Homeowners with a covered porch or a tall hall want a hanging lantern that looks like an old street gas lantern: black, four-sided, narrowing towards the foot, with clear cut glass. It is wired to a ceiling outlet and worked by the wall switch. One electrician must be able to set the drop on site and hang it. After that the owner only changes lamps, by hand, and now and then a broken pane. Wind will move the lantern, and its wiring must never carry the pull. The place is damp but under a roof; drips and condensation must find their way out.

The maker is a sheet-metal lighting shop. It has no press that can draw deep shapes, and it does not work glass.

| Subject | Target or limit |
|---|---|
| Volume | 3,000 a year |
| Factory cost | about 70 dollars |
| Body, from foot to hanging point | at most 270 × 270 × 580 mm |
| Drop, ceiling to foot | any height from 0.9 to 2.2 m, within 40 mm |
| Mass on its shortest hanging | at most 4 kg |
| Suspension | four times the lantern's weight, with no lasting stretch |
| Outlet | US 4 inch box, 8-32 screws at 70 or 89 mm centres, set back up to 6.35 mm; hide a ceiling hole up to 110 mm across |
| Lamp | one E26, 120 V, 60 W at most, up to 60 mm across and 140 mm long, at least 40 mm from the glass |
| Way in for the hand | at least 120 mm square |
| Pane change | from below, with no wire undone; panes arrive within 1 mm of size |
| Standard | UL 1598, damp locations |

## Design

**1. What the brief loads**

I take 3.6 kg as the design weight, inside the 4 kg limit. Four times that is 3.6 × 9.81 × 4 = 141 N, which every piece from roof to outlet box must hold. Glass is half the mass: a pane of about 47,000 mm² and 4 mm weighs some 0.45 kg after bevelling. The glazed cage comes to about 2.1 kg, so at four times its weight I allow 22 N a side.

**2. An open foot instead of a door**

A glazed door would admit a hand, but needs a hinge, a latch and a frame that stays square. I leave the foot open. The cage is 162 mm square there, and its 8 mm flanges leave 146 mm clear. Lamp, hand and drips all use this opening. Condensation in the roof reaches it through four 3.5 mm holes in the inner plate, 42 mm from the axis and so clear of the lamp; a trial with water has to show that the flat plate empties.

The cage widens to 239 mm over a height of 266.5 mm, a lean of 8.2°. Even a lamp that fills the whole 60 × 140 mm then stays 59 mm from the glass.

**3. A cage that comes off for glazing**

Panes bonded into a fixed cage would be cheap, but could not be changed on site. Here the cage hangs on four M4 screws from an inner plate, which has four screws of its own into the roof. Take out the cage screws and the cage comes away, while socket and wiring stay. That is 2.1 kg of glass and metal above an owner with a key in one hand, so two standoffs reach down from the plate through holes in opposite lugs, each with a 16 mm thumb screw in its foot. The freed cage sinks 7 mm onto their heads and stays there while the key is put away. Then one hand bears the cage and the other undoes them.

The cage screws must be reached straight up through the foot, whose half width is 73 mm, so they stand 66 mm from the axis. At the brief's minimum opening of 120 mm, the same clearance would push them in to 53 mm and lengthen their lugs by 13 mm. As built, the worst lug section lies about 36 mm from the screw, beside a window for the roof screw's washer: 22 × 36 = 790 N·mm on 31.4 × 1.5 mm, or 67 MPa. At the standoff's hole, 16 mm from the screw, it is only 31 MPa. 5052-H32 yields at about 190.

**4. Glass held by soft metal and rubber**

Each pane wears four silicone pads, gripped by four folded clips of 0.8 mm soft aluminium. The clips replace screwed beads, which serves the cost aim. There is 2 mm of play at the head for panes cut long. The frame laps the glass by 6.0 mm at the sides, 6.7 at the head and 10.2 at the foot.

The glass is 4 mm because the bevel takes 1.5 mm off its edge; 3 mm glass would be left with 1.5.

**5. Aluminium sheet, folded and welded**

The cage, roof, roof top and inner plate weigh about 1.0 kg in aluminium. Steel of the same gauges would weigh 1.0 × 7.85 / 2.68 = 2.9 kg and take the lantern past 5 kg. Thinner steel would win some of that back, but every seam and cut edge would need guarding against rust.

A one-piece roof needs a deep draw, which this shop cannot make. Four rolled faces of 1.2 mm sheet, welded along the hips, give the hollow shape with an arc of R129. The skirt is 241 mm square, 1 mm proud of the cage on each side.

The chimney is there for the look. It is a 50 mm tube under a 70 mm spun cap, and no air passes through it.

**6. Hanging from outside the chimney**

A central eyebolt would be shorter, but it would lead water from the suspension to a hole right above the socket. A bail of 5 mm steel rod stands astride the chimney instead, with legs 102 mm apart and sealing washers under their upper nuts. An eye wound into its middle keeps the pull central.

At the eye's side the moment is 70.5 × 62.5, less an estimated 1,100 N·mm that the stiff corners take, since the feet cannot move sideways: 3,300 N·mm. The 1,100 is for a plain portal on hinged feet; the eye's own give and the clamped feet only add to it. On a section modulus of 12.3 mm³ that is 270 MPa, and about 320 on the inside of the curve. S355 yields at 355.

**7. Chain for the drop**

Rods come in fixed lengths and need a swivel in wind. Chain adjusts in steps of 30.9 mm, and each link rolls in the next. A screw-gated quick link at each end lets the electrician shorten it without tools for cutting wire. The cord follows slack and is gripped at roof and ceiling.

A diamond link joins bail and chain. Half the load acts on half of its 26.5 mm half width: 70.5 × 13.25 / 4.21 = 222 MPa. The tight bend of its ears raises this to about 335 MPa. It is the weakest piece of the suspension.

**8. A ceiling cover that carries nothing**

The pull runs through a collar loop, a 1/4 IPS lamp nipple and a 4 mm steel strap into the box screws. The strap's slots take both screw centres. At 89 mm centres it sees 141 × 89 / 4 on 11.3 × 4 mm beside the nipple, or 104 MPa. The 16 mm box screws still put 16 − 4 − 6.35 = 5.65 mm into a set-back box.

The canopy is 127 mm across and is squeezed to the ceiling by a knurled ring on the loop's thread.

**Making the pieces**

- Cage sides, 12,000 a year: blanked, folded and TIG-welded. The number pays for a die. Bends have an inside radius of one thickness, and flanges stop short of the corners.
- Clips, 48,000: blanked from strip, bent to an angle, spot-welded; folded shut after glazing.
- Roof faces: blanked with their mitres, rolled, folded, welded.
- Roof top, inner plate and strap: laser-cut, so they need no die.
- Cap, canopy and socket sleeve: spun from soft 3003, on simple chucks.
- Chimney sawn from tube; cap boss turned from bar.
- Bail and diamond link: bent on a wire bender, zinc plated, then powder coated.
- Collar loop and ring: die-cast in zinc, then threaded.
- Made pieces that show are powder coated black, with earth seats and threads masked.
- Bought: panes, pads, socket, lamp, chain (1.8 m), quick links, lamp pipe, cord, grips and fasteners.

**Assembly**

1. Press the clinch nuts into the roof faces before their flanges are folded, and into the inner plate with its two standoffs.
2. Spot-weld the clips; weld cage, roof and cap. Drill the bail holes in the roof top and press in the earth stud. Coat.
3. Close and weld the diamond link in the bail's eye; plate and coat the pair.
4. Stand the chimney with its cap on the roof and snap in the cord's grip. Fit the bail and its nuts, screw the cap down from inside, then fit the earth wires.
5. Fit the socket and its sleeve to the inner plate and wire them.
6. Glaze the cage and fold the clips.
7. Screw the plate to the roof. Hang the cage on its two thumb screws, then screw it to the plate. Test earth and insulation.
8. On site, fit strap, nipple and loop. Slip first the ring, then the canopy over the chain, hang the lantern, splice, close the canopy and fit the lamp.

**Check against the brief**

| Target | Verdict |
|---|---|
| Volume | not shown: the processes suit it, but the hours of welding and dressing for 3,000 lanterns have to be worked out; output to be tested on the first batch |
| Cost | not costed, which must be done before release; served by clips, spinning, laser-cut plates and standard lamp fittings |
| Body | met: 241 × 241 × 525 mm |
| Drop | met: 788 mm with two chain links, about 2.5 m with all the chain, in 30.9 mm steps |
| Mass | met by estimate: 3.37 kg with two chain links; to be weighed |
| Suspension | not yet shown: at 141 N the diamond link reaches about 335 MPa against 355, too close to count on; to be made of thicker wire and pull-tested |
| Outlet | met: both screw centres; canopy 124.6 mm inside. In a hole wider than the 106 mm strap, the strap seats on the set-back box and the loop is backed down its nipple by as much, with 7.6 mm still engaged |
| Lamp | met: at least 59 mm from the glass |
| Way in | met: 146 mm square |
| Pane change | missed for lasting use: the cage comes off from below by four screws and two thumb screws, with no wire undone, but a worn clip can't be renewed |
| UL 1598 | to be tested, with socket temperature at 60 W |

**What I accept**

- The diamond link has only about 6% in hand at four times the weight, and wire 0.05 mm thin raises the stress by about 4%, which uses up most of that. This stays open: the link needs 4 mm wire before release, which the model doesn't have yet.
- The clips are set, not sprung. The pad supplies the spring, and a clip will stand only so many refoldings. A pane with broken head clips can tip inward in the wind and shatter, so the clips must be renewable before release. That need is missed, and the model has them welded for good. Clip and pad fill the gap between rail and glass, so a fixing without a proud head has to be worked out, and the refoldings counted in a trial.
- The cage settles an estimated 0.4 mm on its long lugs; the seam under the skirt hides it.
- Each cage window leaves about 165 g of scrap.
- Catalogue loops, rings and straps could save perhaps 5 dollars a lantern.

design.py (build123d, millimetres) builds the pieces and their assembly, and ends with product, the parts list, where each made piece names the folder of its shop programs. Part 1 of 2:

FILE: design.py
"""Chain-hung outdoor pendant lantern for damp places under a roof: 120 V, one E26 lamp of 60 W at most."""
from math import asin, atan, cos, degrees, pi, radians, sin, sqrt, tan

from build123d import *


# Cage
CAGE_FOOT, CAGE_HEAD, CAGE_H, BAR, WINDOW_R = 81, 119.5, 266.5, 14.5, 1  # half widths, height, the frame's width and corners
CAGE_T, FLANGE = 1.5, 8  # bent on an inside radius of one thickness
RELIEF, MITRE_GAP = 3, 0.3  # the flanges stop short of the corners, which the weld fills
LUG_ROOT, LUG_W, LUG_TIP, LUG_R, LUG_WINDOW = 50, 32, 9, 5, 16  # its window clears a plate screw's washer
SCREW_AT = 66  # the cage's screws stand over its open foot, in line with a long key
KEEPER_AT, KEEPER_HOLE, KEEPER_D, KEEPER_L = 82, 10, 7.2, 10  # standoffs under the inner plate, through two of the lugs
THUMB_D, THUMB_H, THUMB_L = 16, 3.5, 8  # their thumb screws catch the cage when its own screws are out
LEAN = atan((CAGE_HEAD - CAGE_FOOT) / CAGE_H)
SLANT = CAGE_H / cos(LEAN)
SIDE = Plane((0, -CAGE_FOOT, 0), x_dir=(1, 0, 0), z_dir=(0, -cos(LEAN), -sin(LEAN)))
RAILS = [(CAGE_FOOT, 0, 1), (CAGE_HEAD, CAGE_H, -1)]  # half width, z, way of the wall

# Panes: each stands in rubber pads, which soft clips grip
CLIP_W, CLIP_H, FOOT_CLIP_AT, HEAD_CLIP_AT = 10, 11.5, 48, 80
CLIP_T, CLIP_R, CLIP_FOOT, CLIP_HEAD = 0.8, 1.2, 1.5, 3  # the last two: from the cage's ends
PAD_L, PAD_T, PAD_SEAT, PAD_GRIP, PAD_SQUEEZE = 14, 1, 2, 6, 0.2
GLASS_T, PANE_INSET, PANE_PLAY = 4, 8.5, 2  # the play takes up glass cut to 1 mm either way
BEVEL_W, BEVEL_DROP = 16, 1.5
DIAMOND_W, DIAMOND_H, GROOVE_W, GROOVE_DEEP, GROOVE_TIP, GROOVE_MARGIN = 81, 98, 2.4, 0.9, 12, 6
PAD_SLOT = GLASS_T - BEVEL_DROP * (1 - PAD_GRIP / BEVEL_W)  # the bevel's thickness at the pad's mouth
PANE_FACE = CAGE_T + CLIP_T + PAD_T + PAD_SLOT - GLASS_T
PANE_FOOT, PANE_HEAD = CLIP_FOOT + CLIP_T + PAD_SEAT, SLANT - CLIP_HEAD - CLIP_T - PAD_SEAT - PANE_PLAY
CLIP_BASE = PAD_SLOT + 2 * PAD_T - PAD_SQUEEZE + 2 * CLIP_T

# Roof
EAVES, CROWN, SKIRT, NECK, ROOF_Z, SWEEP_ANGLE = 120.5, 58.5, 11.5, 12, 402, 57
ROOF_T, ROOF_R, ROOF_FLANGE, HIP_GAP, TOP_T = 1.2, 1.2, 28, 0.1, 3  # the top's seam doesn't melt through
PLATE, PLATE_T, PLATE_SCREW_AT, DRAIN_D, DRAIN_AT = 236, 1.5, 100, 3.5, 42  # inner plate; it drains clear of the lamp
FLOAT_HOLE, WASHER_D, WASHER_T = 6.5, 12, 1.2  # M4 screws float 1.25 each way, for the scatter of two weldments
CORD_D, CORE_D, GRIP_D, GRIP_AT = 6.4, 2, 12.7, (44, 19)  # 18/3 SVT cord to UL 62, and its entry
STUD_D, EARTH_AT, TAG_T = 4, (-35, 0), 0.8  # earth stud and ring terminals
M4_CLEAR, M5_CLEAR, M6_CLEAR, CLINCH_HOLE, M4_WASHER, M5_WASHER, M6_WASHER = 4.5, 5.5, 6.6, 5.4, 0.5, 0.6, 0.7
ROOF_FOOT, TOP_Z = CAGE_H + PLATE_T, ROOF_Z - TOP_T
# The hollow sweep is one arc, which runs out straight to the eaves
SWEEP, FALL, REACH = radians(SWEEP_ANGLE), ROOF_Z - NECK - ROOF_FOOT - SKIRT, EAVES - CROWN
SWEEP_R = (FALL * sin(SWEEP) - REACH * cos(SWEEP)) / (1 - cos(SWEEP))

# Chimney
CHIMNEY_D, CAP_D, CAP_RISE, CAP_Z = 50, 70, 14.5, 457
CHIMNEY_WALL, SPUN_T, BOSS_D, BOSS_THREAD, BOSS_TAP, BOSS_DRILL = 1.5, 1.2, 12, 6, 12, 15
CAP_R = (CAP_D**2 / 4 + CAP_RISE**2) / (2 * CAP_RISE) - SPUN_T  # inside of the dome
CHIMNEY_H = CAP_Z - CAP_R + sqrt(CAP_R**2 - CHIMNEY_D**2 / 4) - ROOF_Z
BOSS_H = CAP_Z - CAP_R + sqrt(CAP_R**2 - BOSS_D**2 / 4) - ROOF_Z

# Bail
BAIL_D, BAIL_SPAN, BAIL_H, BAIL_R, EYE_R, EYE_PITCH = 5, 102, 97.5, 12, 11.5, 5.5  # the eye is wound shut
BAIL_IN, BAIL_THREAD = 12, 15.5  # M5 ends, whose threads run out under the jam nuts
BAIL_SKEW = asin(EYE_PITCH / BAIL_SPAN)
BAIL_RUN = BAIL_SPAN / 2 * cos(BAIL_SKEW)
LEGS = [(-BAIL_SPAN / 2, 0), (BAIL_SPAN / 2, 0)]

# Chain
LINK_D, LINK_L, LINK_R, LINK_ANGLE, EAR_R, EAR_ANGLE = 3.5, 85, 5.5, 25, 4, 85  # diamond link
LINK_OPEN = 35  # degrees by which its last bend stays open until it is hooked in the eye
LINK_ARM = ((LINK_L - LINK_D) / 2 - LINK_R + (LINK_R + EAR_R) * sin(radians(LINK_ANGLE))
            - 2 * EAR_R * sin(radians(EAR_ANGLE))) / cos(radians(LINK_ANGLE))
QUICK_D, QUICK_L, QUICK_W, QUICK_NUT_AF, QUICK_NUT_L, QUICK_NUT_AT = 3.5, 41, 18, 6, 13, -5
QUICK_COLLAR_D, QUICK_COLLAR_L = 5, 2
QUICK_GAP, QUICK_PITCH = 6, 0.6  # under the sleeve
OVAL_D, OVAL_L, OVAL_W, OVAL_R = 3.3, 37.5, 18, 5
TWIST = 20  # turn of the chain against the lantern

# Ceiling
CANOPY_D, CANOPY_H, CANOPY_RIM, DOME_D, DOME_H, DOME_FLAT, DOME_R = 127, 32, 15, 68, 14.5, 34, 30  # covers a 4 inch outlet box
RING_D, RING_H, RING_STEP_D, RING_STEP_H, RING_FLUTES, DRAFT = 32, 4.5, 28, 3, 36, 2
HUB_D, HUB_H, LOOP_W, LOOP_DROP, LOOP_D = 15, 7, 21, 25, 4
COLLAR_D, COLLAR_PITCH, COLLAR_H, CANOPY_HOLE = 24, 1.5, 24, 25.4  # M24 x 1.5
COLLAR_TAP, COLLAR_BORE, COLLAR_DRILL, CORD_HOLE, BUSH_BORE = 18.5, 12.2, 21, 8.5, 7
NIPPLE_L, NIPPLE_UP, LAMP_NUT_H, CAP_ON = 38, 8.5, 3.2, 5  # the nipple reaches up into the outlet box
STRAP_L, STRAP_W, STRAP_T, BOX_CENTRES, BOX_PLAY, GROUND_AT = 106, 25, 4, (70, 89), 1.5, 21  # fits US outlet boxes
IPS_4, IPS_4_PITCH, IPS_8, IPS_8_PITCH = 13.7, 25.4 / 18, 10.3, 25.4 / 27  # 1/4 and 1/8 IPS lamp pipe, straight threads
UNC_8, UNF_10, TPI_32, BOX_SCREW_L = 4.2, 4.8, 25.4 / 32, 16  # 8-32 box screws, 10-32 ground screw

# Lamp and socket
SLEEVE_D, SLEEVE_H = 40, 47.5
SLEEVE_T, SLEEVE_HOLE, SOCKET_NIPPLE_L, SOCKET_NIPPLE_BORE = 1, 10.6, 22, 7
E26, E26_PITCH = 26.2, 25.4 / 7  # ANSI C81.61 medium screw
SOCKET_D, SOCKET_H, SOCKET_HUB, CHAMBER, CONTACT, TERMINAL_AT = 34, 46, 6, 15, 20, 7
LAMP_D, LAMP_L, BASE_H, STEM_D, FILAMENT_Z = 58, 132, 27, 4, (-59, -110)
SOCKET_Z = CAGE_H - SLEEVE_T
LAMP_Z = SOCKET_Z - CONTACT

# Heights at which each link bears in the next, from the bail's eye up to the ceiling
SEAT_EYE = ROOF_Z + BAIL_H + 2 * EYE_R - BAIL_D / 2
SEAT_LINK = SEAT_EYE + LINK_L - 2 * LINK_D
SEAT_QUICK = SEAT_LINK + QUICK_L - 2 * QUICK_D
SEAT_OVAL = SEAT_QUICK + OVAL_L - 2 * OVAL_D
SEAT_CHAIN = SEAT_OVAL + OVAL_L - 2 * OVAL_D
SEAT_LOOP = SEAT_CHAIN + QUICK_L - 2 * QUICK_D
COLLAR_Z = SEAT_LOOP - LOOP_D + LOOP_DROP
CANOPY_Z = COLLAR_Z + RING_H + RING_STEP_H
CEILING = CANOPY_Z + CANOPY_H
STRAP_Z = CEILING - STRAP_T

SHEET, SOFT, EXTRUDED, BAR_STOCK = "aluminium 5052-H32", "aluminium 3003-H14", "aluminium 6063-T6", "aluminium 6061-T6"
STEEL = "structural steel S355"
UP = (Align.CENTER, Align.CENTER, Align.MIN)
DOWN = (Align.CENTER, Align.CENTER, Align.MAX)


def sheet(line, t, side):
    """The section of a sheet t thick that lies on one side of a line."""
    return Face(Wire(line.edges()).offset_2d(t, side=side))


def trapezoid(low, high, left, right):
    """Corners on a cage side, from low to high up its slope, set in from its left and right edges."""
    a, b = (CAGE_FOOT + s * sin(LEAN) for s in (low, high))
    return [(left - a, low), (a - right, low), (b - right, high), (left - b, high)]


def setback(up):
    """From the corner of a rail to the start of its bend; up is 1 at the cage's foot, -1 at its head."""
    return 2 * CAGE_T * tan((pi / 2 - up * LEAN) / 2)


def make_cage_side():
    with BuildPart() as side:
        with BuildSketch(SIDE) as frame:  # the right edge laps the next side's left edge
            Polygon(*trapezoid(setback(1), SLANT - setback(-1), CAGE_T, 0), align=None)
            Polygon(*trapezoid(BAR, SLANT - BAR, BAR, BAR), align=None, mode=Mode.SUBTRACT)
            fillet(frame.face().inner_wires()[0].vertices(), WINDOW_R)
        extrude(amount=-CAGE_T)
        for half, z, up in RAILS:
            edge, inside = FLANGE - half, Side.LEFT if up > 0 else Side.RIGHT
            with BuildSketch(Plane.YZ):  # flange
                with BuildLine() as line:
                    FilletPolyline((-half - up * FLANGE * tan(LEAN), z + up * FLANGE), (-half, z), (edge, z), radius=2 * CAGE_T)
                add(sheet(line, CAGE_T, inside))
            extrude(amount=half - RELIEF, both=True)
            with BuildSketch(Plane.XY.offset(z)):  # its mitres
                Polygon((half - RELIEF, RELIEF - MITRE_GAP - half), (half - RELIEF, edge), (-edge - MITRE_GAP, edge), align=None)
                mirror(about=Plane.YZ)
            extrude(amount=2 * CAGE_T, both=True, mode=Mode.SUBTRACT)
        with BuildSketch(Plane.XY.offset(CAGE_H)) as lug:  # screw lug
            root, tip = FLANGE - CAGE_HEAD, LUG_TIP - SCREW_AT
            Polygon((-LUG_ROOT / 2, root), (LUG_ROOT / 2, root), (LUG_W / 2, tip), (-LUG_W / 2, tip), align=None)
            fillet(lug.vertices().group_by(Axis.Y)[-1], LUG_R)
            for d, at in (FLOAT_HOLE, SCREW_AT), (KEEPER_HOLE, KEEPER_AT), (LUG_WINDOW, PLATE_SCREW_AT):
                with Locations((0, -at)):
                    Circle(d / 2, mode=Mode.SUBTRACT)
        extrude(amount=-CAGE_T)
    return side.part


def make_glazing_clip(folded=True):  # spot-welded behind a rail; a thumb folds its free leg over the pad
    r = CLIP_R + CLIP_T
    with BuildPart() as clip:
        with BuildSketch(Plane.YZ):
            with BuildLine() as line:
                flat = CLIP_BASE + CLIP_H - 2 * r + pi / 2 * (CLIP_R + CLIP_T / 2)
                free = [(0, -CLIP_BASE), (CLIP_H, -CLIP_BASE)] if folded else [(0, -flat)]
                FilletPolyline((CLIP_H, 0), (0, 0), *free, radius=r)
            add(sheet(line, CLIP_T, Side.LEFT))
        extrude(amount=CLIP_W / 2, both=True)
    return clip.part


def make_pane():
    face, margin = SIDE.offset(-PANE_FACE), BAR + GROOVE_MARGIN
    field = face * Face(Wire.make_polygon(trapezoid(margin, SLANT - margin, BAR + 1, BAR + 1)))
    with BuildPart() as pane:
        with BuildSketch(face):
            Polygon(*trapezoid(PANE_FOOT, PANE_HEAD, PANE_INSET, PANE_INSET), align=None)
        extrude(amount=-GLASS_T)
        front = pane.faces().sort_by(Axis(face.origin, face.z_dir))[-1]
        chamfer(front.edges(), BEVEL_W, BEVEL_DROP, reference=front)
        for hand in 1, -1:  # the lattice: wheel-cut vees that run out to points
            way = (face.x_dir * hand * DIAMOND_W + face.y_dir * DIAMOND_H).normalized()
            across = way.cross(face.z_dir) * GROOVE_W / 2
            for k in range(-2, 2):
                middle = face.from_local_coords((hand * k * DIAMOND_W, SLANT / 2))
                line = field.intersect(Edge.make_line(middle - way * SLANT, middle + way * SLANT))
                a, b = (v.center() for v in line.vertices().sort_by(Axis.Z))
                vees = [Face(Wire.make_polygon([p + across, p - across, p - face.z_dir * GROOVE_DEEP]))
                        for p in (a + way * GROOVE_TIP, b - way * GROOVE_TIP)]
                loft([Vertex(a), *vees, Vertex(b)], ruled=True, mode=Mode.SUBTRACT)
    return pane.part


def roof_line():
    """The inside of a roof face as (y, z), from the top down to the return flange."""
    neck, eaves, foot = (-CROWN, ROOF_Z - NECK), (-EAVES, ROOF_FOOT + SKIRT), (-EAVES, ROOF_FOOT)
    with BuildLine() as line:
        Line((-CROWN, ROOF_Z), neck)
        hollow = JernArc(neck, (0, -1), SWEEP_R, -SWEEP_ANGLE)
        FilletPolyline(hollow @ 1, eaves, foot, (ROOF_FLANGE - EAVES, ROOF_FOOT), radius=ROOF_R + ROOF_T)
    return Wire(line.edges()).offset_2d(ROOF_T, side=Side.LEFT, closed=False)


def make_roof_face():  # the hips meet at their inner edges, and the weld fills the corner
    with BuildPart() as face:
        with BuildSketch(), Locations((0, -HIP_GAP)):  # mitres, with a root gap
            Polygon((0, 0), (-2 * EAVES, -2 * EAVES), (2 * EAVES, -2 * EAVES), align=None)
        quarter = extrude(amount=ROOF_Z + 1, mode=Mode.PRIVATE)
        skin = Shell((Shell.extrude(Plane.YZ.offset(-EAVES) * roof_line(), (2 * EAVES, 0, 0)) & quarter).faces())
        add(Solid.thicken(skin, ROOF_T))
        with Locations((0, -PLATE_SCREW_AT, ROOF_FOOT)):
            Cylinder(CLINCH_HOLE / 2, ROOF_T, align=UP, mode=Mode.SUBTRACT)
    return face.part


def plate(length, width, t, radius, holes):
    with BuildPart() as part:
        with BuildSketch():
            RectangleRounded(length, width, radius)
            for d, places in holes:
                with Locations(*places):
                    Circle(d / 2, mode=Mode.SUBTRACT)
        extrude(amount=t)
    return part.part


def make_roof_top(drilled=True):
    width = 2 * (CROWN - ROOF_T)
    return plate(width, width, TOP_T, 0.5, [(M6_CLEAR, [(0, 0)]), (GRIP_D, [GRIP_AT])] + [(M5_CLEAR, LEGS), (STUD_D, [EARTH_AT])] * drilled)


def make_inner_plate():
    rings = [(FLOAT_HOLE, PLATE_SCREW_AT), (CLINCH_HOLE, SCREW_AT), (DRAIN_D, DRAIN_AT)]
    keepers = [(0, -KEEPER_AT), (0, KEEPER_AT)]
    return plate(PLATE, PLATE, PLATE_T, 3, [(SLEEVE_HOLE, [(0, 0)]), (KEEPER_D, keepers), *[(d, PolarLocations(at, 4).locations) for d, at in rings]])


def tube(outside, bore, length):
    with BuildPart() as part:
        Cylinder(outside / 2, length, align=UP)
        Hole(bore / 2)
    return part.part


def make_chimney():
    return tube(CHIMNEY_D, CHIMNEY_D - 2 * CHIMNEY_WALL, CHIMNEY_H)


def spun(line, t):
    """A shell whose inside is the line, drawn as (r, z) from the middle outward and up."""
    with BuildPart() as shell:
        with BuildSketch(Plane.XZ):
            add(sheet(line, t, Side.RIGHT))
        revolve(axis=Axis.Z)
    return shell.part


def cap_line():
    with BuildLine() as line:
        JernArc((0, 0), (1, 0), CAP_R, degrees(asin(CAP_D / 2 / (CAP_R + SPUN_T))))
    return line


def make_cap():
    return spun(cap_line(), SPUN_T)


def make_cap_boss():  # welded under the cap, it stands on the roof top, so that its screw clamps solid metal
    with BuildPart() as boss:
        Cylinder(BOSS_D / 2, BOSS_H, align=DOWN)
        chamfer(boss.edges().sort_by(Axis.Z)[-1], 0.5)
        CounterBoreHole(BOSS_THREAD / 2 - 0.5, BOSS_THREAD / 2, BOSS_TAP, depth=BOSS_DRILL)  # M6
    return boss.part


def canopy_line():
    flat, dome = (DOME_FLAT / 2 - SPUN_T, SPUN_T), (DOME_D / 2 - SPUN_T, DOME_H + SPUN_T)
    rim = (CANOPY_D / 2 - SPUN_T, CANOPY_H - CANOPY_RIM + SPUN_T)
    with BuildLine() as line:
        Line((CANOPY_HOLE / 2, SPUN_T), flat)
        RadiusArc(flat, dome, -DOME_R)
        Polyline(dome, rim, (rim[0], CANOPY_H))
        for corner, radius in (flat, 2 * SPUN_T), (dome, 4 * SPUN_T), (rim, 2 * SPUN_T):
            fillet(line.vertices().sort_by_distance(corner)[0], radius)
    return line


def make_canopy():
    return spun(canopy_line(), SPUN_T)


def sleeve_line():
    r = SLEEVE_D / 2 - SLEEVE_T
    with BuildLine() as line:
        FilletPolyline((SLEEVE_HOLE / 2, SLEEVE_T), (r, SLEEVE_T), (r, SLEEVE_H), radius=2 * SLEEVE_T)
    return line


def make_socket_sleeve():
    return spun(sleeve_line(), SLEEVE_T)


def wire_form(path, d):
    with BuildPart() as part:
        with BuildSketch(Plane(path @ 0, z_dir=path % 0)):
            Circle(d / 2)
        sweep(path=path)
    return part.part


def make_bail():
    y = EYE_PITCH / 2
    coil = [(EYE_R * sin(k * pi / 6), EYE_PITCH * k / 12 - y, BAIL_H + EYE_R * (1 - cos(k * pi / 6))) for k in range(13)]
    with BuildLine() as path:
        FilletPolyline((-BAIL_RUN, -y, -BAIL_IN), (-BAIL_RUN, -y, BAIL_H), coil[0], radius=BAIL_R)
        Spline(*coil, tangents=[(1, 0, 0), (1, 0, 0)], tangent_scalars=(1, 1))  # the eye, one turn
        FilletPolyline(coil[-1], (BAIL_RUN, y, BAIL_H), (BAIL_RUN, y, -BAIL_IN), radius=BAIL_R)
    return wire_form(path.wire(), BAIL_D)


def link_bends(short=0):
    """Straight, angle and radius of each bend of the diamond link, from its seam in the middle of an arm, where it bends least."""
    apex, neck = 180 - 2 * LINK_ANGLE, LINK_ANGLE - EAR_ANGLE
    ear = [(0, 2 * EAR_ANGLE, EAR_R), (0, neck, EAR_R)]
    return [(LINK_ARM / 2, neck, EAR_R), *ear, (LINK_ARM, apex, LINK_R), (LINK_ARM, neck, EAR_R), *ear, (LINK_ARM, apex - short, LINK_R)]


def link_path(short=0):
    heading = Vector(0, 1).rotate(Axis.Z, -LINK_ANGLE)
    at = Vector(0, LINK_R - (LINK_L - LINK_D) / 2) + heading.rotate(Axis.Z, -90) * LINK_R + heading * LINK_ARM / 2
    with BuildLine() as path:
        for straight, angle, radius in link_bends(short):
            if straight:
                at = Line(at, at + heading * straight) @ 1
            arc = JernArc(at, heading, radius, angle)
            at, heading = arc @ 1, arc % 1
        Line(at, at + heading * (LINK_ARM / 2 + LINK_R * radians(short)))
    return Wire(path.edges())


def make_diamond_link(short=0):
    return wire_form(link_path(short), LINK_D)


def make_collar_loop(machined=True):
    r, top = (LOOP_W - LOOP_D) / 2, -0.5 - LOOP_D / 2
    with BuildLine(Plane.XZ) as path:
        arch = JernArc((-r, LOOP_W / 2 - LOOP_DROP), (0, -1), r, 180)
        for hand in -1, 1:
            FilletPolyline((hand * r, LOOP_W / 2 - LOOP_DROP), (hand * r, top), (hand * 4, top), radius=4)
    with BuildPart() as loop:
        with BuildSketch(Plane.XZ) as section:  # the end faces slope for draft
            Polygon((0, -HUB_H - 1), (HUB_D / 2, -HUB_H), (HUB_D / 2, 0), (COLLAR_D / 2 - 1, 0.5), (COLLAR_D / 2, 1.5),
                    (COLLAR_D / 2, COLLAR_H - 1), (COLLAR_D / 2 - 1, COLLAR_H), (0, COLLAR_H), align=None)
            fillet(section.vertices().sort_by_distance((HUB_D / 2, 0))[0], 0.8)
        revolve(axis=Axis.Z)
        add(wire_form(path.wire(), LOOP_D))
        if machined:
            with Locations((0, 0, COLLAR_H)):
                Hole(IPS_4 / 2, COLLAR_TAP)  # 1/4 IPS
                CounterBoreHole(CORD_HOLE / 2, COLLAR_BORE / 2, COLLAR_DRILL, depth=COLLAR_H + HUB_H + 1)
    return loop.part


def make_collar_ring(machined=True):
    with BuildPart() as ring:
        Cone(RING_D / 2 - RING_H * tan(radians(DRAFT)), RING_D / 2, RING_H, align=DOWN)
        with PolarLocations(RING_D / 2 + 0.3, RING_FLUTES, start_angle=180 / RING_FLUTES):  # knurl
            Cone(0.9, 0.75, RING_H, align=DOWN, mode=Mode.SUBTRACT)
        with BuildSketch(Plane.XY.offset(-RING_H)):
            Circle(RING_STEP_D / 2)
        extrude(amount=RING_STEP_H, dir=(0, 0, -1), taper=DRAFT)
        fillet(ring.edges().sort_by(Axis.Z)[0], 0.8)
        if machined:
            Hole(COLLAR_D / 2)  # M24 x 1.5
    return ring.part


def make_mounting_strap(tapped=True):
    near, far = BOX_CENTRES
    with BuildPart() as strap:
        with BuildSketch():
            RectangleRounded(STRAP_L, STRAP_W, 4)
            with PolarLocations((near + far) / 4, 2):
                SlotCenterToCenter((far - near) / 2 + 2 * BOX_PLAY, M4_CLEAR, mode=Mode.SUBTRACT)
        extrude(amount=STRAP_T)
        if tapped:
            Hole(IPS_4 / 2)
            with Locations((GROUND_AT, 0)):
                Hole(UNF_10 / 2)
    return strap.part

# Bought parts
def make_glazing_pad():  # as it lies on the pane's bevelled edge
    width = PAD_SLOT + 2 * PAD_T
    with BuildPart() as pad:
        with BuildSketch(Plane.YZ) as section:
            Polygon((-PAD_SEAT, 0), (-PAD_SEAT, -width), (PAD_GRIP, -width), (PAD_GRIP, PAD_T - width), (0, PAD_T - width),
                    (0, PAD_T - width + GLASS_T - BEVEL_DROP), (PAD_GRIP, -PAD_T), (PAD_GRIP, 0), align=None)
            fillet(section.vertices().group_by(Axis.X)[0], CLIP_R)
        extrude(amount=PAD_L / 2, both=True)
    return pad.part

def make_quick_link():
    r, straight = (QUICK_W - QUICK_D) / 2, (QUICK_L - QUICK_W) / 2
    with BuildLine() as path:
        Line((-r, QUICK_NUT_AT + QUICK_GAP / 2), (-r, straight))
        RadiusArc((-r, straight), (r, straight), r)
        Line((r, straight), (r, -straight))
        RadiusArc((r, -straight), (-r, -straight), r)
        Line((-r, -straight), (-r, QUICK_NUT_AT - QUICK_GAP / 2))
    with BuildPart() as link:
        add(wire_form(path.wire(), QUICK_D))
        with Locations((-r, QUICK_NUT_AT - QUICK_NUT_L / 2)):  # the collar that stops the sleeve
            Cone(QUICK_COLLAR_D / 2, QUICK_D / 2 - 0.2, QUICK_COLLAR_L, rotation=(90, 0, 0), align=UP)
    return link.part


def make_quick_link_sleeve():
    with BuildPart() as sleeve:
        Cylinder(QUICK_NUT_AF * 0.6, QUICK_NUT_L, align=UP)
        chamfer(sleeve.edges().filter_by(GeomType.CIRCLE), 1)
        add(nut(QUICK_D, QUICK_NUT_AF, QUICK_NUT_L), mode=Mode.INTERSECT)
    return sleeve.part


def make_chain_link():
    a, b = (OVAL_W - OVAL_D) / 2, (OVAL_L - OVAL_D) / 2 - OVAL_R
    flank = OVAL_R + (b**2 + (a - OVAL_R) ** 2) / (2 * (a - OVAL_R))
    turn, butt = degrees(asin(b / (flank - OVAL_R))), 0.2
    with BuildLine() as path:
        arc = CenterArc((flank - a, 0), flank, 180 + butt, turn - butt)
        for radius, angle in (OVAL_R, 180 - 2 * turn), (flank, 2 * turn), (OVAL_R, 180 - 2 * turn), (flank, turn - butt):
            arc = JernArc(arc @ 1, arc % 1, radius, angle)
    return wire_form(path.wire(), OVAL_D)


def make_socket():  # inside the sleeve; a set screw in its cap locks it on the nipple
    with BuildPart() as socket:
        Cylinder(SOCKET_D / 2, SOCKET_H, align=DOWN)
        Hole(IPS_8 / 2, SOCKET_HUB)
        with Locations((0, 0, -SOCKET_HUB)):  # wiring chamber
            Cylinder(12, CHAMBER - SOCKET_HUB, align=DOWN, mode=Mode.SUBTRACT)
        with Locations((-TERMINAL_AT, 0, -CHAMBER), (TERMINAL_AT, 0, -CHAMBER)):
            Cylinder(3, 2, align=UP)
        with Locations((0, 0, -CONTACT)):
            Cylinder(E26 / 2, SOCKET_H, align=DOWN, mode=Mode.SUBTRACT)
    return socket.part


def make_lamp_base():
    with BuildPart() as base:
        Cylinder(E26 / 2, BASE_H, align=DOWN)
        chamfer(base.edges().sort_by(Axis.Z)[-1], 5)
    return base.part


def make_lamp_glass():
    head, foot = FILAMENT_Z
    pear = [(E26 / 2, -BASE_H), (17, -35), (21.5, -58), (27, -86), (LAMP_D / 2, -104), (22, -121), (8, -128.5), (0, -LAMP_L)]
    with BuildPart() as glass:
        with BuildSketch(Plane.XZ):
            with BuildLine():
                outside = Spline(*pear, tangents=[(0.5, -0.9), (-1, 0)], tangent_scalars=(1, 1))
                inside = Spline(*[(r * 0.95, z + (1 if z < -BASE_H else -1)) for r, z in pear], tangents=[(0.5, -0.9), (-1, 0)], tangent_scalars=(1, 1))
                Line(outside @ 1, inside @ 1)
                Polyline(outside @ 0, (0, -BASE_H), (0, foot - 3), (3, foot - 1), (STEM_D / 2, foot - 1), (STEM_D / 2, head + 1),
                         (3, head + 1), (6, head + 8), (6, -BASE_H - 1), inside @ 0)  # the stem
            make_face()
        revolve(axis=Axis.Z)
        with Locations((9, 0, -BASE_H)):  # exhaust hole
            Hole(1, 1.5)
    return glass.part


def make_lamp_filament():
    head, foot = FILAMENT_Z
    with BuildPart() as filament:
        with BuildSketch(Plane.XZ, Plane.YZ):
            Polygon((-12, head), (-9, foot), (9, foot), (12, head), align=None)
            Polygon((-10.2, head - 0.6), (-7.2, foot + 0.6), (7.2, foot + 0.6), (10.2, head - 0.6), align=None, mode=Mode.SUBTRACT)
        extrude(amount=0.9, both=True)
        with Locations((0, 0, head), (0, 0, foot)):  # wire collars on the stem
            Cylinder(STEM_D / 2 + 0.8, 2)
        Hole(STEM_D / 2, LAMP_L)
    return filament.part


def make_cord_grip():  # on the roof top
    with BuildPart() as grip:
        Cylinder(GRIP_D / 2 + 1.2, 2, align=UP)
        Cylinder(GRIP_D / 2, TOP_T, align=DOWN)
        with Locations((0, 0, -TOP_T)):  # barb
            Cone(GRIP_D / 2 - 0.8, GRIP_D / 2 + 0.4, 6, align=DOWN)
        Hole(CORD_D / 2)
    return grip.part


def make_cord_bush():  # lies in the collar loop, captive under the nipple
    with BuildPart() as bush:
        Cylinder(COLLAR_BORE / 2 - 0.05, 4, align=UP)
        Cylinder(CORD_HOLE / 2 - 0.05, 11, align=DOWN)
        Hole(BUSH_BORE / 2)
    return bush.part


def pipe_cap(pipe, bore, head):  # screwed on a nipple's end, where the wires come out
    with BuildPart() as cap:
        Cylinder(pipe / 2 + 1.5, CAP_ON + head, align=DOWN)
        CounterBoreHole(bore / 2, pipe / 2, CAP_ON)
    return cap.part


def ring_terminal(eye, hole):  # on the earth wires
    with BuildPart() as terminal:
        with BuildSketch():
            Circle(eye / 2)
            Rectangle(3, eye / 2 + 5.5, align=(Align.CENTER, Align.MIN))
            Circle(hole / 2, mode=Mode.SUBTRACT)
        extrude(amount=TAG_T)
        with Locations((0, eye / 2 + 3.5, 1.7)):  # crimp barrel
            Cylinder(1.7, 5, rotation=(90, 0, 0))
            Cylinder(CORE_D / 2, 5, rotation=(90, 0, 0), mode=Mode.SUBTRACT)
    return terminal.part


def make_wire_connector():  # inside the canopy
    with BuildPart() as connector:
        Cone(5.5, 3.5, 22, align=UP)
        Cone(4.5, 1, 16, align=UP, mode=Mode.SUBTRACT)
    return connector.part


def nut(d, af, h, insert=0):
    with BuildPart() as part:
        with BuildSketch():
            RegularPolygon(af / 2, 6, major_radius=False, rotation=30)
        extrude(amount=h)
        if insert:
            Cylinder(af * 0.44, h + insert, align=UP)
        Hole(d / 2)
    return part.part


def screw(d, length, head_d, head_h):
    with BuildPart() as part:
        Cylinder(head_d / 2, head_h, align=UP)
        fillet(part.edges().sort_by(Axis.Z)[-1], head_h / 2)
        Cylinder(d / 2, length, align=DOWN)
        with Locations((0, 0, head_h)), PolarLocations(0, 2, angular_range=180):
            Box(d, d / 5, head_h / 2, align=DOWN, mode=Mode.SUBTRACT)
    return part.part


def pin(d, length):
    with BuildPart() as part:
        Cylinder(d / 2, length, align=UP)
    return part.part


def button_screw(d, length, head_d, head_h, key):
    with BuildPart() as part:
        Cylinder(head_d / 2, head_h, align=UP)
        fillet(part.edges().sort_by(Axis.Z)[-1], 0.85 * head_h)
        Cylinder(d / 2, length, align=DOWN)
        with BuildSketch(Plane.XY.offset(head_h)):
            RegularPolygon(key / 2, 6, major_radius=False)
        extrude(amount=-0.6 * head_h, mode=Mode.SUBTRACT)
    return part.part


def make_thumb_screw():  # in the foot of a standoff
    with BuildPart() as part:
        Cylinder(THUMB_D / 2, THUMB_H, align=UP)
        chamfer(part.edges().filter_by(GeomType.CIRCLE), 0.5)
        Cylinder(2, THUMB_L, align=DOWN)
    return part.part


def make_clinch_nut():  # in the roof's flanges and the inner plate
    with BuildPart() as part:
        Cylinder(7.9 / 2, 2, align=UP)
        Cylinder(CLINCH_HOLE / 2, 0.9, align=DOWN)
        Hole(2)
    return part.part


def hung(low, high, turn):
    """The place of a link between two seats."""
    return Pos(0, 0, (low + high) / 2) * Rot(0, 0, turn) * Rot(90, 0, 0)


def turned(x, y, z, angle=TWIST):
    return list(Vector(x, y, z).rotate(Axis.Z, angle))


def thread(male, d, pitch, start, end, x=0):
    return [{"male": male, "d": d, "pitch": pitch, "from": [x, 0, start], "to": [x, 0, end]}]


if __name__ == "__main__":
    QUARTERS, FLIP = [Rot(0, 0, 90 * k) for k in range(4)], Rot(180, 0, 0)
    QUICKS = [hung(SEAT_CHAIN, SEAT_LOOP, 90 + TWIST), hung(SEAT_LINK, SEAT_QUICK, TWIST / 2)]
    GATE_X, GATE_Y = (QUICK_D - QUICK_W) / 2, QUICK_NUT_AT - QUICK_NUT_L / 2
    GATE_LIFT = (QUICK_NUT_L + QUICK_GAP) / 2  # a sleeve is screwed up so far to open its link
    GATES = [q * Pos(GATE_X, GATE_Y) * Rot(-90, 0, 0) for q in QUICKS]
    SPLICES = [(-12, -30), (-12, 30), (12, -30)]  # live, neutral, earth
    SEATS = [(hand * at, turn) for at, turn in ((FOOT_CLIP_AT, 0), (HEAD_CLIP_AT, 180)) for hand in (-1, 1)]
    CLIPS = [SIDE.location * Pos(x, SLANT - CLIP_HEAD if turn else CLIP_FOOT, -CAGE_T) * Rot(0, 0, turn) for x, turn in SEATS]
    PADS = [SIDE.location * Pos(x, PANE_HEAD if turn else PANE_FOOT, -CAGE_T - CLIP_T) * Rot(0, 0, turn) for x, turn in SEATS]
    NUTS = [Pos(0, -PLATE_SCREW_AT, ROOF_FOOT + ROOF_T), Pos(0, -SCREW_AT, ROOF_FOOT)]  # plate to roof, cage to plate
    SCREWS = [Pos(0, -PLATE_SCREW_AT, CAGE_H) * FLIP, Pos(0, -SCREW_AT, CAGE_H - CAGE_T) * FLIP]
    side, pane, face, clip, pad = make_cage_side(), make_pane(), make_roof_face(), make_glazing_clip(), make_glazing_pad()
    assembly = Compound(children=[
        *[q * side for q in QUARTERS],  # Cage side
        *[q * at * clip for q in QUARTERS for at in CLIPS],  # Glazing clip
        *[q * pane for q in QUARTERS],  # Pane
        *[q * at * pad for q in QUARTERS for at in PADS],  # Glazing pad
        *[q * face for q in QUARTERS],  # Roof face
        Pos(0, 0, TOP_Z) * make_roof_top(),  # Roof top
        Pos(0, 0, CAGE_H) * make_inner_plate(),  # Inner plate
        *[q * at * make_clinch_nut() for at in NUTS for q in QUARTERS],  # Clinch nut
        *[q * at * tube(WASHER_D, 4.3, WASHER_T) for at in SCREWS for q in QUARTERS],  # Cage washer
        *[q * at * Pos(0, 0, WASHER_T) * button_screw(4, 8, 7.6, 2.2, 2.5) for at in SCREWS for q in QUARTERS],  # Cage screw
        *[q * Pos(0, -KEEPER_AT, ROOF_FOOT) * FLIP * tube(KEEPER_D, 4, KEEPER_L) for q in QUARTERS[::2]],  # Cage standoff
        *[q * Pos(0, -KEEPER_AT, ROOF_FOOT - KEEPER_L) * FLIP * make_thumb_screw() for q in QUARTERS[::2]],  # Thumb screw
        Pos(0, 0, ROOF_Z) * make_chimney(),  # Chimney
        Pos(0, 0, CAP_Z) * FLIP * make_cap(),  # Cap
        Pos(0, 0, ROOF_Z) * FLIP * make_cap_boss(),  # Cap boss
        Pos(0, 0, TOP_Z) * FLIP * tube(11, 6.4, M6_WASHER),  # Cap washer
        Pos(0, 0, TOP_Z - M6_WASHER) * FLIP * screw(BOSS_THREAD, 12, 12, 4.6),  # Cap screw
        Pos(0, 0, ROOF_Z) * Rot(0, 0, -degrees(BAIL_SKEW)) * make_bail(),  # Bail
        *[Pos(*at, ROOF_Z) * tube(10, 5.7, 1) for at in LEGS],  # Sealing washer
        *[Pos(*at, ROOF_Z + 1) * nut(5, 8, 2.5) for at in LEGS],  # Bail jam nut
        *[Pos(*at, TOP_Z) * FLIP * tube(10, 5.3, M5_WASHER) for at in LEGS],  # Bail washer
        *[Pos(*at, TOP_Z - M5_WASHER) * FLIP * nut(5, 8, 4.7, 1.5) for at in LEGS],  # Bail lock nut
        hung(SEAT_EYE, SEAT_LINK, 90) * make_diamond_link(),  # Diamond link
        *[q * make_quick_link() for q in QUICKS],  # Quick link
        *[gate * make_quick_link_sleeve() for gate in GATES],  # Quick link sleeve
        hung(SEAT_OVAL, SEAT_CHAIN, TWIST) * make_chain_link(),  # Chain link-1
        hung(SEAT_QUICK, SEAT_OVAL, 90 + TWIST) * make_chain_link(),  # Chain link-2
        Pos(0, 0, COLLAR_Z) * Rot(0, 0, TWIST) * make_collar_loop(),  # Collar loop
        Pos(0, 0, CANOPY_Z) * make_collar_ring(),  # Collar ring
        Pos(0, 0, CANOPY_Z) * make_canopy(),  # Canopy
        Pos(0, 0, STRAP_Z) * make_mounting_strap(),  # Mounting strap
        Pos(0, 0, CEILING + NIPPLE_UP - NIPPLE_L) * tube(IPS_4, 9.2, NIPPLE_L),  # Ceiling nipple
        *[Pos(0, 0, z) * nut(IPS_4, 17.5, LAMP_NUT_H) for z in (CEILING, COLLAR_Z + COLLAR_H)],  # Ceiling lock nut
        Pos(0, 0, CEILING + NIPPLE_UP - CAP_ON) * FLIP * pipe_cap(IPS_4, CORD_D, 4),  # Ceiling cord grip
        *[Pos(hand * BOX_CENTRES[0] / 2, 0, STRAP_Z) * FLIP * screw(UNC_8, BOX_SCREW_L, 8, 2.8) for hand in (-1, 1)],  # Box screw
        Pos(GROUND_AT, 0, STRAP_Z) * FLIP * ring_terminal(9.5, 5.3),  # Strap terminal
        Pos(GROUND_AT, 0, STRAP_Z - TAG_T) * FLIP * screw(UNF_10, 6.4, 9.4, 3.2),  # Ground screw
        *[Pos(x, y, CEILING - 7) * Rot(0, 90 if x > 0 else -90, 0) * make_wire_connector() for x, y in SPLICES],  # Wire connector
        Pos(*GRIP_AT, ROOF_Z) * make_cord_grip(),  # Cord grip
        Pos(*EARTH_AT, ROOF_Z) * FLIP * pin(STUD_D, 12),  # Earth stud
        *[Pos(*EARTH_AT, TOP_Z - k * TAG_T) * QUARTERS[2 * k] * FLIP * ring_terminal(8, 4.3) for k in (0, 1)],  # Ring terminal
        Pos(*EARTH_AT, TOP_Z - 2 * TAG_T) * FLIP * tube(8, 4.3, M4_WASHER),  # Toothed washer
        Pos(*EARTH_AT, TOP_Z - 2 * TAG_T - M4_WASHER) * FLIP * nut(STUD_D, 7, 3.2),  # Earth nut
        Pos(0, 0, CAGE_H) * FLIP * make_socket_sleeve(),  # Socket sleeve
        Pos(0, 0, SOCKET_Z) * make_socket(),  # Socket
        Pos(0, 0, SOCKET_Z - SOCKET_HUB) * tube(IPS_8, SOCKET_NIPPLE_BORE, SOCKET_NIPPLE_L),  # Socket nipple
        Pos(0, 0, COLLAR_Z + COLLAR_H - COLLAR_DRILL) * make_cord_bush(),  # Cord bush
        Pos(0, 0, SOCKET_Z - SOCKET_HUB + SOCKET_NIPPLE_L - CAP_ON) * FLIP * pipe_cap(IPS_8, 6, 2),  # Nipple bushing
        Pos(0, 0, ROOF_FOOT + LAMP_NUT_H) * ring_terminal(16, 10.5),  # Socket terminal
        *[Pos(0, 0, ROOF_FOOT + k * (LAMP_NUT_H + TAG_T)) * nut(IPS_8, 14, LAMP_NUT_H) for k in (0, 1)],  # Socket nut
        Pos(0, 0, LAMP_Z) * make_lamp_base(),  # Lamp base
        Pos(0, 0, LAMP_Z) * make_lamp_glass(),  # Lamp glass
        Pos(0, 0, LAMP_Z) * make_lamp_filament(),  # Lamp filament
    ])

    BLACK, CORES = "#1c1c1c paint", ["black plastic", "white plastic", "green plastic"]
    PLATED, STAINLESS = {"material": "steel", "finish": "zinc steel"}, {"material": "stainless steel 304", "finish": "blackened steel"}

    def copies(name, count=4):
        return [f"{name}-{k + 1}" for k in range(count)]

    def made(name, material, finish=BLACK, **more):
        return {name: {"folder": name.lower().replace(" ", "_"), "material": material, "finish": finish, **more}}

    def put(names, way, travel):
        return {"put": names, "from": way, "travel": travel}

    def hook(name, seat, turn):
        """An open quick link is held level, slipped over the wire at its gap, and let swing down."""
        return {"put": [name], "turn": {"at": [0, 0, seat + QUICK_D - QUICK_W / 2], "axis": turned(0, 1, 0, turn), "angle": 90},
                "path": [turned((QUICK_L - QUICK_W) / 2 - QUICK_NUT_AT, 0, 0, turn), [0, 0, -30]]}

    def cable(d, finish, *points):
        return {"d": d, "finish": finish, "through": [list(p) for p in points]}

    ABOVE, BELOW = [0, 0, 1], [0, 0, -1]
    SIDES, PANES, FACES = copies("Cage side"), copies("Pane"), copies("Roof face")
    CLIPPED, PADDED = ([copies(name, 16)[4 * k:4 * k + 4] for k in range(4)] for name in ("Glazing clip", "Glazing pad"))
    CLINCH, WASHERS, BOLTS = copies("Clinch nut", 8), copies("Cage washer", 8), copies("Cage screw", 8)
    STANDOFFS, THUMBS = copies("Cage standoff", 2), copies("Thumb screw", 2)
    LAMP = ["Lamp base-1", "Lamp glass-1", "Lamp filament-1"]
    LANTERN = [*SIDES, *PANES, *FACES, *sum(CLIPPED + PADDED, []), *CLINCH, *WASHERS, *BOLTS, *copies("Sealing washer", 2),
               *copies("Bail jam nut", 2), *copies("Bail washer", 2), *copies("Bail lock nut", 2), *STANDOFFS, *THUMBS, "Roof top-1", "Inner plate-1",
               "Chimney-1", "Cap-1", "Cap boss-1", "Cap washer-1", "Cap screw-1", "Bail-1", "Cord grip-1", "Earth stud-1",
               *copies("Ring terminal", 2), "Toothed washer-1", "Earth nut-1",
               "Socket sleeve-1", "Socket-1", "Socket nipple-1", "Socket terminal-1", *copies("Socket nut", 2), "Nipple bushing-1"]
    # Each body swings about the wire that it hangs on: the body above, its own name, the wire's height and bearing.
    SWINGS = [("ceiling", "upper quick link", SEAT_LOOP - LOOP_D / 2, TWIST),
              ("upper quick link", "upper link", SEAT_CHAIN - QUICK_D / 2, 90 + TWIST),
              ("upper link", "lower link", SEAT_OVAL - OVAL_D / 2, TWIST),
              ("lower link", "lower quick link", SEAT_QUICK - OVAL_D / 2, 90 + TWIST),
              ("lower quick link", "diamond", SEAT_LINK - QUICK_D / 2, 0),
              ("diamond", "lantern", SEAT_EYE - LINK_D / 2, 90)]
    SPLIT = ("lantern", [28, -22, ROOF_FOOT + 55], ABOVE)  # the cord's jacket ends in the roof, beyond a drip loop
    OUTLET = ("ceiling", [0, 0, CEILING + NIPPLE_UP + 5])  # and in the outlet box, beyond its grip
    BULB = "LED filament lamp ST58 E26 120 V 9 W"  # 800 lm
    QUICK = "quick link 3.5 mm, 100 kg"
    TINNED = {"material": "copper", "finish": "tin"}

    product = {
        "name": "Outdoor pendant lantern",
        "yearly": 3000,
        "pieces": {
            **made("Cage side", SHEET), **made("Roof face", SHEET), **made("Roof top", SHEET), **made("Inner plate", SHEET),
            **made("Cap", SOFT), **made("Canopy", SOFT), **made("Socket sleeve", SOFT),
            **made("Glazing clip", SOFT, set=True), **made("Chimney", EXTRUDED),
            **made("Cap boss", BAR_STOCK, threads=thread(False, BOSS_THREAD, 1, -BOSS_TAP, 0)),
            **made("Bail", STEEL), **made("Diamond link", STEEL, set=True),
            **made("Collar loop", "zinc", threads=thread(True, COLLAR_D, COLLAR_PITCH, 0.5, COLLAR_H)
                   + thread(False, IPS_4, IPS_4_PITCH, COLLAR_H - COLLAR_TAP, COLLAR_H)),
            **made("Collar ring", "zinc", threads=thread(False, COLLAR_D, COLLAR_PITCH, -RING_H - RING_STEP_H, 0)),
            **made("Mounting strap", STEEL, "zinc steel", threads=thread(False, IPS_4, IPS_4_PITCH, 0, STRAP_T)
                   + thread(False, UNF_10, TPI_32, 0, STRAP_T, GROUND_AT)),
            "Pane": {"bought": "bevelled and V-cut glass pane, 4 mm", "material": "glass", "finish": "clear"},
            "Glazing pad": {"bought": f"silicone U channel for a 3 mm edge, cut {PAD_L} long", "material": "silicone", "finish": "black rubber"},
            "Chain link": {"bought": "oval lighting chain 3.3 mm, 20 kg", "material": "steel", "finish": BLACK},
            "Quick link": {"bought": QUICK, "material": "steel", "finish": BLACK, "threads": [
                {"male": True, "d": QUICK_D, "pitch": QUICK_PITCH, "from": [GATE_X, GATE_Y, 0], "to": [GATE_X, (QUICK_L - QUICK_W) / 2, 0]}]},
            "Quick link sleeve": {"bought": QUICK, "material": "steel", "finish": BLACK,
                                  "threads": thread(False, QUICK_D, QUICK_PITCH, 0, QUICK_NUT_L)},
            "Socket": {"bought": "porcelain lamp holder E26 250 V 660 W with 1/8 IPS cap", "material": "porcelain",
                       "finish": "white plastic", "grams": 55,  # white glaze
                       "threads": thread(False, IPS_8, IPS_8_PITCH, -SOCKET_HUB, 0) + thread(False, E26, E26_PITCH, -SOCKET_H, -CONTACT)},
            "Lamp base": {"bought": BULB, "material": "brass", "finish": "brass", "grams": 10,
                          "threads": thread(True, E26, E26_PITCH, -BASE_H, -5)},
            "Lamp glass": {"bought": BULB, "material": "glass", "finish": "clear", "grams": 30},
            "Lamp filament": {"bought": BULB, "finish": "#ffc060 plastic", "grams": 1},

            "Socket nipple": {"bought": f"lamp nipple 1/8 IPS x {SOCKET_NIPPLE_L}", **PLATED,
                              "threads": thread(True, IPS_8, IPS_8_PITCH, 0, SOCKET_NIPPLE_L)},
            # The lower nut bites into the inner plate, against the torque of relamping; the upper one locks it, over the earth tag
            "Socket nut": {"bought": "serrated lock nut 1/8 IPS", **PLATED, "threads": thread(False, IPS_8, IPS_8_PITCH, 0, LAMP_NUT_H)},
            "Nipple bushing": {"bought": "phenolic cap bushing 1/8 IPS", "material": "bakelite", "finish": "black plastic",
                               "threads": thread(False, IPS_8, IPS_8_PITCH, -CAP_ON, 0)},
            "Ceiling cord grip": {"bought": "screw-on cord grip 1/4 IPS with set screw", "material": "PA6", "finish": "black plastic",
                                  "threads": thread(False, IPS_4, IPS_4_PITCH, -CAP_ON, 0)},
            "Ceiling nipple": {"bought": f"lamp nipple 1/4 IPS x {NIPPLE_L}", **PLATED, "threads": thread(True, IPS_4, IPS_4_PITCH, 0, NIPPLE_L)},
            "Ceiling lock nut": {"bought": "lock nut 1/4 IPS", **PLATED, "threads": thread(False, IPS_4, IPS_4_PITCH, 0, LAMP_NUT_H)},
            "Box screw": {"bought": "pan head screw 8-32 x 5/8", **PLATED, "threads": thread(True, UNC_8, TPI_32, -BOX_SCREW_L, 0)},
            "Ground screw": {"bought": "green ground screw 10-32 x 1/4", "material": "steel", "finish": "green paint",
                             "threads": thread(True, UNF_10, TPI_32, -6.4, 0)},
            "Wire connector": {"bought": "twist-on wire connector 300 V", "material": "PP", "finish": "orange plastic"},
            "Cord grip": {"bought": f"snap-in strain relief bushing for {CORD_D} mm cord", "material": "PA6", "finish": "black plastic"},
            "Cord bush": {"bought": f"flanged cord bushing for an {CORD_HOLE} mm bore", "material": "PA6", "finish": "black plastic"},
            "Ring terminal": {"bought": "crimp ring terminal M4", **TINNED},

            "Strap terminal": {"bought": "crimp ring terminal M5", **TINNED},
            "Socket terminal": {"bought": "crimp ring terminal M10", **TINNED},
            "Toothed washer": {"bought": "toothed lock washer DIN 6797 M4", **PLATED},
            "Cage washer": {"bought": f"serrated contact washer M4, {WASHER_D} across", **STAINLESS},
            "Cap washer": {"bought": "toothed lock washer DIN 6797 M6", **PLATED},
            "Cage standoff": {"bought": f"self-clinching standoff M4 x {KEEPER_L}, threaded through", **PLATED,
                              "threads": thread(False, 4, 0.7, 0, KEEPER_L)},
            "Thumb screw": {"bought": f"flat knurled thumb screw M4 x {THUMB_L}, {THUMB_D} across", **STAINLESS,
                            "threads": thread(True, 4, 0.7, -THUMB_L, 0)},
            "Clinch nut": {"bought": "CLINCH M4"}, "Cage screw": {"bought": "ISO7380 M4x8", **STAINLESS},
            "Cap screw": {"bought": "ISO7045 M6x12"}, "Bail lock nut": {"bought": "ISO7040 M5"},
            "Bail washer": {"bought": "toothed lock washer DIN 6797 M5", **PLATED},
            "Bail jam nut": {"bought": "ISO4035 M5", **STAINLESS},  # set with thread sealant
            "Sealing washer": {"bought": "bonded sealing washer M5", **STAINLESS},
            "Earth stud": {"bought": "STUD M4x12"}, "Earth nut": {"bought": "ISO4032 M4"},
        },
        "bodies": {"ceiling": ["Mounting strap-1"], "upper quick link": ["Quick link-1"], "upper sleeve": ["Quick link sleeve-1"],
                   "upper link": ["Chain link-1"], "lower link": ["Chain link-2"],
                   "lower quick link": ["Quick link-2"], "lower sleeve": ["Quick link sleeve-2"],
                   "diamond": ["Diamond link-1"], "lantern": LANTERN, "lamp": LAMP},
        "joins": [  # the seams are TIG-welded, and dressed flush where they show
            *[[group[k], group[k - 1], "weld"] for group in (SIDES, FACES) for k in range(4)],
            *[["Roof top-1", name, "weld"] for name in FACES],
            ["Cap boss-1", "Cap-1", "weld"], ["Chimney-1", "Cap-1", "weld"],  # both stand level on the jig's plate
            *[[name, host, "weld"] for host, names in zip(SIDES, CLIPPED) for name in names],  # spot welds
            # The clips are pinched shut on the pads; those at the foot locate the pane, those at the head take up its length
            *[[pads[k], clips[k], "crimp"] for pads, clips in zip(PADDED, CLIPPED) for k in (0, 1)],
            *[[pad, pane, "glue"] for pane, pads in zip(PANES, PADDED) for pad in pads],  # a dab of silicone
            *[[name, host, "press"] for name, host in zip(CLINCH + STANDOFFS, FACES + ["Inner plate-1"] * 6)],
            ["Earth stud-1", "Roof top-1", "press"], ["Cord grip-1", "Roof top-1", "snap"]],
        "joints": [
            *[{"name": name, "type": "hinge", "on": on, "moves": name, "at": [0, 0, z], "axis": turned(1, 0, 0, bearing),
               "slack": True} for on, name, z, bearing in SWINGS],
            *[{"name": f"{which} sleeve", "type": "screw", "on": f"{which} quick link", "moves": f"{which} sleeve", "at": list(gate.position),
               "axis": ABOVE, "pitch": QUICK_PITCH, "range": [0, GATE_LIFT / QUICK_PITCH * 360]}
              for which, gate in zip(("upper", "lower"), GATES)],
            {"name": "relamp", "type": "screw", "on": "lantern", "moves": "lamp", "at": [0, 0, LAMP_Z], "axis": BELOW,
             "pitch": E26_PITCH, "range": [0, 2160], "comes_out": True}],
        # The wall switch and the breaker belong to the house. The cord is rated 105 C; in the socket its cores wear glass sleeving
        "cables": [
            cable(CORD_D, "black plastic", (*OUTLET, BELOW), ("ceiling", [0, 0, COLLAR_Z - HUB_H - 1], BELOW),
                  ("ceiling", turned(5.5, 7.5, SEAT_LOOP + 1), turned(0.2, 0.3, -1)), ("upper quick link", turned(6.5, 10, SEAT_LOOP - 16), BELOW),
                  ("upper link", turned(6.5, 9, SEAT_CHAIN - 15), BELOW),
                  ("lower link", turned(1, 14, SEAT_OVAL - 15), BELOW), ("lower quick link", turned(6, 10, SEAT_QUICK - 15), BELOW),
                  ("diamond", [-1.5, 17, SEAT_LINK - 10], [0, 0.5, -1]), ("diamond", [-3, 32, (SEAT_EYE + SEAT_LINK) / 2 + 2], BELOW),
                  ("diamond", [-1.5, 18, SEAT_EYE + 12], [0, -0.5, -1]), ("lantern", [7, 12, SEAT_EYE - 8], [0.6, 0, -1]),
                  ("lantern", [27, 14, ROOF_Z + BAIL_H + 3], [1, 0.1, 0]), ("lantern", [*GRIP_AT, ROOF_Z + BAIL_H - 14], BELOW),
                  ("lantern", [*GRIP_AT, ROOF_Z + 6], BELOW), ("lantern", [*GRIP_AT, ROOF_FOOT + 50], BELOW),
                  ("lantern", [DRAIN_AT, 0, ROOF_FOOT + 22], [-0.4, -1, 0]), SPLIT),
            # live and neutral to the socket's terminals, earth to its stud, and a bond from there to the socket's nipple
            *[cable(CORE_D, colour, SPLIT, *[("lantern", [hand * 1.3, 0, z], BELOW) for z in (SPLIT[1][2], SOCKET_Z - SOCKET_HUB)],
                    ("lantern", [hand * TERMINAL_AT, 0, SOCKET_Z - CHAMBER + 2], [hand, 0, -1])) for hand, colour in zip((-1, 1), CORES)],
            cable(CORE_D, CORES[2], SPLIT, ("lantern", [-10, -30, ROOF_Z - 30], [-0.5, 0, 1]),
                  *[("lantern", [EARTH_AT[0], y, TOP_Z - 1.7], [0, 1, 0]) for y in (-12, -4.5)]),
            cable(CORE_D, CORES[2], *[("lantern", [EARTH_AT[0], y, TOP_Z - TAG_T - 1.7], [0, 1, 0]) for y in (4.5, 12)],
                  ("lantern", [-20, 45, ROOF_FOOT + 60], BELOW), *[("lantern", [0, y, ROOF_FOOT + LAMP_NUT_H + 1.7], [0, -1, 0]) for y in (18, 8.5)]),
            # the three cores to the connectors that take the house wires, and the strap's earth tail
            *[cable(CORE_D, colour, (*OUTLET, [x, y, 0]), ("ceiling", [0, y / 2, CEILING + NIPPLE_UP], [0, y, -20]),
                    ("ceiling", [x * 1.8, y, CEILING - 7], [x, 0, 0])) for (x, y), colour in zip(SPLICES, CORES)],
            cable(CORE_D, CORES[2], *[("ceiling", [GROUND_AT, y, STRAP_Z - 1.7], [0, -1, 0]) for y in (-5.3, -12)],
                  ("ceiling", [6, -22, CEILING - 7], [-0.3, -1, 0]),
                  ("ceiling", [SPLICES[2][0] * 1.8, SPLICES[2][1], CEILING - 7], [1, 0, 0]))],
        "order": [
            *[{"group": f"side {k}", "steps": [{"put": [SIDES[k]]}, put(CLIPPED[k], turned(*-SIDE.z_dir, 90 * k), 20)]} for k in range(4)],
            *[{"group": f"pane {k}", "steps": [{"put": [PANES[k]]}, put(PADDED[k][:2], turned(*-SIDE.y_dir, 90 * k), 10),
                                               put(PADDED[k][2:], turned(*SIDE.y_dir, 90 * k), 10)]} for k in range(4)],
            {"group": "cage", "steps": [
                {"put": ["@side 0"]}, *[put([f"@side {k}"], turned(0, -1, 0, 90 * k), 80) for k in (1, 2, 3)],
                *[{"put": [f"@pane {k}"], "path": [turned(*way, 90 * k) for way in (SIDE.z_dir * -16, (0, 50, 0), SIDE.y_dir * 280)]}
                  for k in range(4)]]},
            # A face takes its nut while its flange is still flat, between the rolls and the brake
            *[{"group": f"face {k}", "steps": [{"put": [FACES[k]]}, {"put": [CLINCH[k]], "path": [[0, 0, 2], turned(0, 60, 0, 90 * k)]}]}
              for k in range(4)],
            {"group": "cap", "steps": [{"put": ["Cap-1"]}, put(["Cap boss-1"], BELOW, 20), put(["Chimney-1"], BELOW, 60)]},
            {"group": "bail", "steps": [
                {"put": ["Bail-1"]}, put(["Diamond link-1"], list(Vector(BELOW).rotate(Axis.X, -LINK_ANGLE - LINK_OPEN)), 60),
                put(copies("Bail jam nut", 2), BELOW, 20), put(copies("Sealing washer", 2), BELOW, 20)]},
            {"group": "plate", "steps": [{"put": ["Inner plate-1"]}, put(CLINCH[4:], ABOVE, 10), put(STANDOFFS, ABOVE, 15)]},
            {"group": "holder", "steps": [
                {"put": ["Socket-1"]}, put(["Socket nipple-1"], ABOVE, 15), put(["Socket sleeve-1"], ABOVE, 65),
                *[put([name], ABOVE, 20) for name in ("@plate", "Socket nut-1", "Socket terminal-1", "Socket nut-2", "Nipple bushing-1")]]},
            {"group": "loop", "steps": [{"put": ["Collar loop-1"]}, put(["Cord bush-1"], ABOVE, 35)]},
